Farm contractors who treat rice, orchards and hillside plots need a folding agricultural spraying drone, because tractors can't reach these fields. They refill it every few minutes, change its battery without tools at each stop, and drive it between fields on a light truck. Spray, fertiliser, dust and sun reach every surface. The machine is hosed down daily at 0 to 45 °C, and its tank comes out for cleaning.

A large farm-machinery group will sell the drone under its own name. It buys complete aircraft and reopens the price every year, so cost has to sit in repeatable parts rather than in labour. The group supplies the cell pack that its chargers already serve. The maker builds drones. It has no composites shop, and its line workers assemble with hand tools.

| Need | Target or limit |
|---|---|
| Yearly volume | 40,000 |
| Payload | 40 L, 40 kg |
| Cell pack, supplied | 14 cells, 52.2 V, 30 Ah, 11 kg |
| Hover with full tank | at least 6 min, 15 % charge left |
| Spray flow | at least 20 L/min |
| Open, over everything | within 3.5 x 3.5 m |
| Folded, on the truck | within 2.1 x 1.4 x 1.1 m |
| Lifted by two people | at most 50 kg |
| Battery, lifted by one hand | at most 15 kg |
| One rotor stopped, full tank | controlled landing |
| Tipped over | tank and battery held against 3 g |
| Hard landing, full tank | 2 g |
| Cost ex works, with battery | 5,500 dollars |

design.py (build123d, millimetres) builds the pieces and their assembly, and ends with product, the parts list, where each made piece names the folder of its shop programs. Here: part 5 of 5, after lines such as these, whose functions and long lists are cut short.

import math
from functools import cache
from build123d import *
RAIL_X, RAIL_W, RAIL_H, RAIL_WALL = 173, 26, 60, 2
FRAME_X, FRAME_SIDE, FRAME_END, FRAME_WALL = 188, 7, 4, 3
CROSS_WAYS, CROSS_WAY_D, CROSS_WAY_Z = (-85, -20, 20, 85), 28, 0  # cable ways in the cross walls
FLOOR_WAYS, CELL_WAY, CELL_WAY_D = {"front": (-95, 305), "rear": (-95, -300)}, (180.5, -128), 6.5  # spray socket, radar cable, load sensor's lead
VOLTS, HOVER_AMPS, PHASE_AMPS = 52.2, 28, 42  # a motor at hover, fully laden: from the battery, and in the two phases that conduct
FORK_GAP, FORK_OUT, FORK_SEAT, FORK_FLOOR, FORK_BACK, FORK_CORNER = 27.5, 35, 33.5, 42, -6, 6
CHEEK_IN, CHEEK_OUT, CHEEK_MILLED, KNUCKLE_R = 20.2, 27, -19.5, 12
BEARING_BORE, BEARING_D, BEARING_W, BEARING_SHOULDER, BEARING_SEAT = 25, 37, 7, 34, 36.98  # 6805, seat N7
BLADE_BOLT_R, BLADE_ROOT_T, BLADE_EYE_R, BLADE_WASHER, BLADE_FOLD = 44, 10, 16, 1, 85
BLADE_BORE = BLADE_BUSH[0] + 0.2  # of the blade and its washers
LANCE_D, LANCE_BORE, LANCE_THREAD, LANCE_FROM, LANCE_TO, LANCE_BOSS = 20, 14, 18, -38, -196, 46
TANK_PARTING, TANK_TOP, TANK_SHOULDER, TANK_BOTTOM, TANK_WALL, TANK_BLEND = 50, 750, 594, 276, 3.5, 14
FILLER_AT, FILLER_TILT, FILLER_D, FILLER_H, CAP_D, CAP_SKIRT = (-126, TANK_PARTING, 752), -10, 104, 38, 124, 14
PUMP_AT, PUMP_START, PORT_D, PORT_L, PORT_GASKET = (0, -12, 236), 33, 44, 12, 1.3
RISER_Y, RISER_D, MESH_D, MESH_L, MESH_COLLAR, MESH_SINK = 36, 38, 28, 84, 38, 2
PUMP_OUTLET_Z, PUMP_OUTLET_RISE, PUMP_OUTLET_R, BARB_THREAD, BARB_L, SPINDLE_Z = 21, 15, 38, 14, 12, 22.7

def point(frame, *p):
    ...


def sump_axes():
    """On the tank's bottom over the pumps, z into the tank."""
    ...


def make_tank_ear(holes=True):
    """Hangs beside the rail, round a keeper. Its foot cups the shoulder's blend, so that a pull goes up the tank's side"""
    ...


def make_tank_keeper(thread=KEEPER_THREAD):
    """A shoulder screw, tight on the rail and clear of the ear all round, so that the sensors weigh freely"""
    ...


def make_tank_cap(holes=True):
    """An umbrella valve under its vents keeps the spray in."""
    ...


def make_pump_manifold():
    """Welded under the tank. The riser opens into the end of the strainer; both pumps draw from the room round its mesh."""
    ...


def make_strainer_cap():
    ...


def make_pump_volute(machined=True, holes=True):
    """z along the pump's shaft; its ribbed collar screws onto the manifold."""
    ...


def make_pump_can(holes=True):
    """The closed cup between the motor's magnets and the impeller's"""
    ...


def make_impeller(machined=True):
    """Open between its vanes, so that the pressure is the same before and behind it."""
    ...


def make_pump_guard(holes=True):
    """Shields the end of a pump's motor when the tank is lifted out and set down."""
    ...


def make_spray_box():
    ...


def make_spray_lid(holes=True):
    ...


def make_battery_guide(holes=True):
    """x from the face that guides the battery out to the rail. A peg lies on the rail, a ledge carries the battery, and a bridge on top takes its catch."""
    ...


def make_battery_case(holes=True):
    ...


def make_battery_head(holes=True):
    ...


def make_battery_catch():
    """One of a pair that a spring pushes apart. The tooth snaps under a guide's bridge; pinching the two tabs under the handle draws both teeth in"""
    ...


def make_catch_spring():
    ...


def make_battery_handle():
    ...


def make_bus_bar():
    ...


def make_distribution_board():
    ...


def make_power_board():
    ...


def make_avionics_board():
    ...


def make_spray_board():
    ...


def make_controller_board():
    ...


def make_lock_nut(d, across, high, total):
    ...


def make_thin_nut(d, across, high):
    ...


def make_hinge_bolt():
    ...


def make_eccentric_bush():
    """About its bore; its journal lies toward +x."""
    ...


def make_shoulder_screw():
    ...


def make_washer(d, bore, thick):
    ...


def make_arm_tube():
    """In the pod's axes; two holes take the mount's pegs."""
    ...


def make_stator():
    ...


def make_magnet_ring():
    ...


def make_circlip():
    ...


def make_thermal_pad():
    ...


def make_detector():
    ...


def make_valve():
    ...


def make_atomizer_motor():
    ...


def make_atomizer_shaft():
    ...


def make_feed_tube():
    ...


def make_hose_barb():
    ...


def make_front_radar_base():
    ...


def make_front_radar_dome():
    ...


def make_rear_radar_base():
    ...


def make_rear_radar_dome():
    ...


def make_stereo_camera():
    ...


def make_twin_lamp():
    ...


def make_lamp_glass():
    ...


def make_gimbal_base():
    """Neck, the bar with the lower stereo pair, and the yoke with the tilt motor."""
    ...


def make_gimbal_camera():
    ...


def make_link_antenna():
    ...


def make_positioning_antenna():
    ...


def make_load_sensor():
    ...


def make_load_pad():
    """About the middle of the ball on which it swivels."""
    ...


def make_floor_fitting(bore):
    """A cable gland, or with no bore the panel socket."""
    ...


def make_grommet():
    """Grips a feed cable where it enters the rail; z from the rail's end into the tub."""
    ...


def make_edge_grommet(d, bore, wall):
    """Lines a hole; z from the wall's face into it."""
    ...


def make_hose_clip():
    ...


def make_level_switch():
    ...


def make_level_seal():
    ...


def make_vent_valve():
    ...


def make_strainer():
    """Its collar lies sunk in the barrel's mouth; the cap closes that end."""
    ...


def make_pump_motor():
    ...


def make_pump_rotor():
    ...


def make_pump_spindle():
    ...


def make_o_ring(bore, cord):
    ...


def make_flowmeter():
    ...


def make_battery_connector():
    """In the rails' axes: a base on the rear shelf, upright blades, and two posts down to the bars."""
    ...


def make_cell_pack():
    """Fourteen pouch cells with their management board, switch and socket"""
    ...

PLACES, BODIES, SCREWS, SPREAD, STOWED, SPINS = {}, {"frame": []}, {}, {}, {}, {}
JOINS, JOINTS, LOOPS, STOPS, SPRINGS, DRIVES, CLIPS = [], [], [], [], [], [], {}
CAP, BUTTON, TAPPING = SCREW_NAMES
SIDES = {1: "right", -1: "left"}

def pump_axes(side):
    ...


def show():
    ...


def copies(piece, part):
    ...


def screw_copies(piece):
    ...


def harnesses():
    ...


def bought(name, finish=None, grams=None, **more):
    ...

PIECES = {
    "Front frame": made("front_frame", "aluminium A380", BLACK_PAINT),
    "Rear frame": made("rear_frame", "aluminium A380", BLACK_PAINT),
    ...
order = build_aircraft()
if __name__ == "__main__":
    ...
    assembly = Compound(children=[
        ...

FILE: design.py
        *copies("Tank ear", make_tank_ear()),  # Tank ear
        *copies("Tank keeper", make_tank_keeper()),  # Tank keeper
        *copies("Tank cap", make_tank_cap()),  # Tank cap
        *copies("Pump manifold", make_pump_manifold()),  # Pump manifold
        *copies("Strainer cap", make_strainer_cap()),  # Strainer cap
        *copies("Pump volute", make_pump_volute()),  # Pump volute
        *copies("Pump can", make_pump_can()),  # Pump can
        *copies("Impeller", make_impeller()),  # Impeller
        *copies("Pump guard", make_pump_guard()),  # Pump guard
        *copies("Spray box", make_spray_box()),  # Spray box
        *copies("Spray lid", make_spray_lid()),  # Spray lid
        *copies("Battery guide", make_battery_guide()),  # Battery guide
        *copies("Battery case", make_battery_case()),  # Battery case
        *copies("Battery head", make_battery_head()),  # Battery head
        *copies("Battery handle", make_battery_handle()),  # Battery handle
        *copies("Battery catch", make_battery_catch()),  # Battery catch
        *copies("Catch spring", make_catch_spring()),  # Catch spring
        *copies("Bus bar", make_bus_bar()),  # Bus bar
        *copies("Distribution board", make_distribution_board()),  # Distribution board
        *copies("Power board", make_power_board()),  # Power board
        *copies("Avionics board", make_avionics_board()),  # Avionics board
        *copies("Spray board", make_spray_board()),  # Spray board
        *copies("Controller board", make_controller_board()),  # Controller board
        *copies("Arm tube", make_arm_tube()),  # Arm tube
        *copies("Stator", make_stator()),  # Stator
        *copies("Magnet ring", make_magnet_ring()),  # Magnet ring
        *copies("Bearing outer ring", make_washer(BEARING_D, 29.2, BEARING_W)),  # Bearing outer ring
        *copies("Bearing inner ring", make_washer(28.8, BEARING_BORE, BEARING_W)),  # Bearing inner ring
        *copies("Circlip", make_circlip()),  # Circlip
        *copies("Blade washer", make_washer(29, BLADE_BORE, BLADE_WASHER)),  # Blade washer
        *copies("Friction plate", make_washer(23, 10.2, FORK_GAP - CHEEK_OUT)),  # Friction plate
        *copies("Thermal pad", make_thermal_pad()),  # Thermal pad
        *copies("Hinge bolt", make_hinge_bolt()),  # Hinge bolt
        *copies("Lock nut M10", make_lock_nut(10, 16, 8.4, 11.4)),  # Lock nut M10
        *copies("Lock nut M5", make_lock_nut(5, 8, 4.7, 6.2)),  # Lock nut M5
        *copies("Lance nut", make_thin_nut(LANCE_THREAD, 24, 5)),  # Lance nut
        *copies("Detector nut", make_thin_nut(8, 13, 4)),  # Detector nut
        *copies("Antenna nut", make_thin_nut(8, 13, 4)),  # Antenna nut
        *copies("Shoulder screw", make_shoulder_screw()),  # Shoulder screw
        *copies("Eccentric bush", make_eccentric_bush()),  # Eccentric bush
        *copies("Arm detector", make_detector()),  # Arm detector
        *copies("Solenoid valve", make_valve()),  # Solenoid valve
        *copies("Atomizer motor", make_atomizer_motor()),  # Atomizer motor
        *copies("Atomizer shaft", make_atomizer_shaft()),  # Atomizer shaft
        *copies("Feed tube", make_feed_tube()),  # Feed tube
        *copies("Feed nut", make_thin_nut(6, 10, 3)),  # Feed nut
        *copies("Hose barb", make_hose_barb()),  # Hose barb
        *copies("Front radar base", make_front_radar_base()),  # Front radar base
        *copies("Front radar dome", make_front_radar_dome()),  # Front radar dome
        *copies("Rear radar base", make_rear_radar_base()),  # Rear radar base
        *copies("Rear radar dome", make_rear_radar_dome()),  # Rear radar dome
        *copies("Stereo camera", make_stereo_camera()),  # Stereo camera
        *copies("Twin lamp", make_twin_lamp()),  # Twin lamp
        *copies("Lamp glass", make_lamp_glass()),  # Lamp glass
        *copies("Gimbal base", make_gimbal_base()),  # Gimbal base
        *copies("Gimbal camera", make_gimbal_camera()),  # Gimbal camera
        *copies("Link antenna", make_link_antenna()),  # Link antenna
        *copies("Positioning antenna", make_positioning_antenna()),  # Positioning antenna
        *copies("Turret nut", make_thin_nut(12, 17, 4)),  # Turret nut
        *copies("Load sensor", make_load_sensor()),  # Load sensor
        *copies("Load pad", make_load_pad()),  # Load pad
        *copies("Grommet", make_grommet()),  # Grommet
        *copies("Wall grommet", make_edge_grommet(CROSS_WAY_D, CROSS_WAY_D - 3, FRAME_WALL)),  # Wall grommet
        *copies("Rail grommet", make_edge_grommet(CELL_WAY_D, CELL_WAY_D - 2, RAIL_WALL)),  # Rail grommet
        *copies("Hose clip", make_hose_clip()),  # Hose clip
        *copies("Cable gland", make_floor_fitting(4.8)),  # Cable gland
        *copies("Spray socket", make_floor_fitting(0)),  # Spray socket
        *copies("Level switch", make_level_switch()),  # Level switch
        *copies("Level seal", make_level_seal()),  # Level seal
        *copies("Vent valve", make_vent_valve()),  # Vent valve
        *copies("Strainer", make_strainer()),  # Strainer
        *copies("Port gasket", make_washer(PORT_D + 1.8, PORT_D - 9, 1.6)),  # Port gasket
        *copies("Cap gasket", make_washer(FILLER_D + 1.8, FILLER_D - 9, 2.3)),  # Cap gasket

        *copies("Pump motor", make_pump_motor()),  # Pump motor
        *copies("Pump rotor", make_pump_rotor()),  # Pump rotor
        *copies("Pump spindle", make_pump_spindle()),  # Pump spindle
        *copies("Impeller magnet", make_washer(22, 10, 14)),  # Impeller magnet
        *copies("Pump seal", make_o_ring(52, 2)),  # Pump seal
        *copies("Flowmeter", make_flowmeter()),  # Flowmeter
        *copies("Battery connector", make_battery_connector()),  # Battery connector
        *copies("Cell pack", make_cell_pack()),  # Cell pack
        *screw_copies("Button screw M3x14"),  # Button screw M3x14
        *screw_copies("Button screw M3x6"),  # Button screw M3x6
        *screw_copies("Button screw M3x8"),  # Button screw M3x8
        *screw_copies("Button screw M4x10"),  # Button screw M4x10
        *screw_copies("Button screw M4x8"),  # Button screw M4x8
        *screw_copies("Button screw M5x12"),  # Button screw M5x12
        *screw_copies("Button screw M5x40"),  # Button screw M5x40
        *screw_copies("Button screw M5x8"),  # Button screw M5x8
        *screw_copies("Button screw M6x16"),  # Button screw M6x16
        *screw_copies("Button screw M8x30"),  # Button screw M8x30
        *screw_copies("Cap screw M4x12"),  # Cap screw M4x12
        *screw_copies("Cap screw M5x12"),  # Cap screw M5x12
        *screw_copies("Cap screw M5x14"),  # Cap screw M5x14
        *screw_copies("Cap screw M6x20"),  # Cap screw M6x20
        *screw_copies("Tapping screw 2.5x7"),  # Tapping screw 2.5x7
        *screw_copies("Tapping screw 2.9x16"),  # Tapping screw 2.9x16
        *screw_copies("Tapping screw 2.9x32"),  # Tapping screw 2.9x32
        *screw_copies("Tapping screw 2.9x9.5"),  # Tapping screw 2.9x9.5
        *screw_copies("Tapping screw 3.5x16"),  # Tapping screw 3.5x16
        *screw_copies("Tapping screw 3.5x38"),  # Tapping screw 3.5x38
    ])

    product = {
        "name": "Folding coaxial crop-spraying drone, 40 L",
        "yearly": 40000,
        "pieces": {**PIECES, **{piece: bought(f"{kind} {'' if kind == TAPPING else 'M'}{d}x{length}", "stainless steel") for piece, (kind, d, length) in SCREWS.items()}},
        "bodies": BODIES,
        "joins": JOINS,  # every screw in metal is also set with threadlocker, and the boards are lacquered
        "joints": JOINTS,
        "loops": LOOPS,
        "stops": STOPS,
        "springs": SPRINGS,
        "drives": DRIVES,
        "tools": [{"on": "Tank-1", "at": [0, TANK_PARTING, TANK_SHOULDER], "payload_kg": 40}],
        "balances": True,  # it flies
        "harnesses": harnesses(),
        "order": order,
        "show": show(),
        "carries": [{"on": ["Tank-1"], "newtons": 392}],
        "spec": {"grams": 53500, "volts": VOLTS,
                 "flows": [{"of": "water", "bar": 2.2, "in": point(sump_axes(), 0, RISER_Y, 2), "out": point(pump_axes(side), PUMP_OUTLET_R + 8, 0, PUMP_OUTLET_Z), "bore": 5}
                           for side in SIDES]},
    }
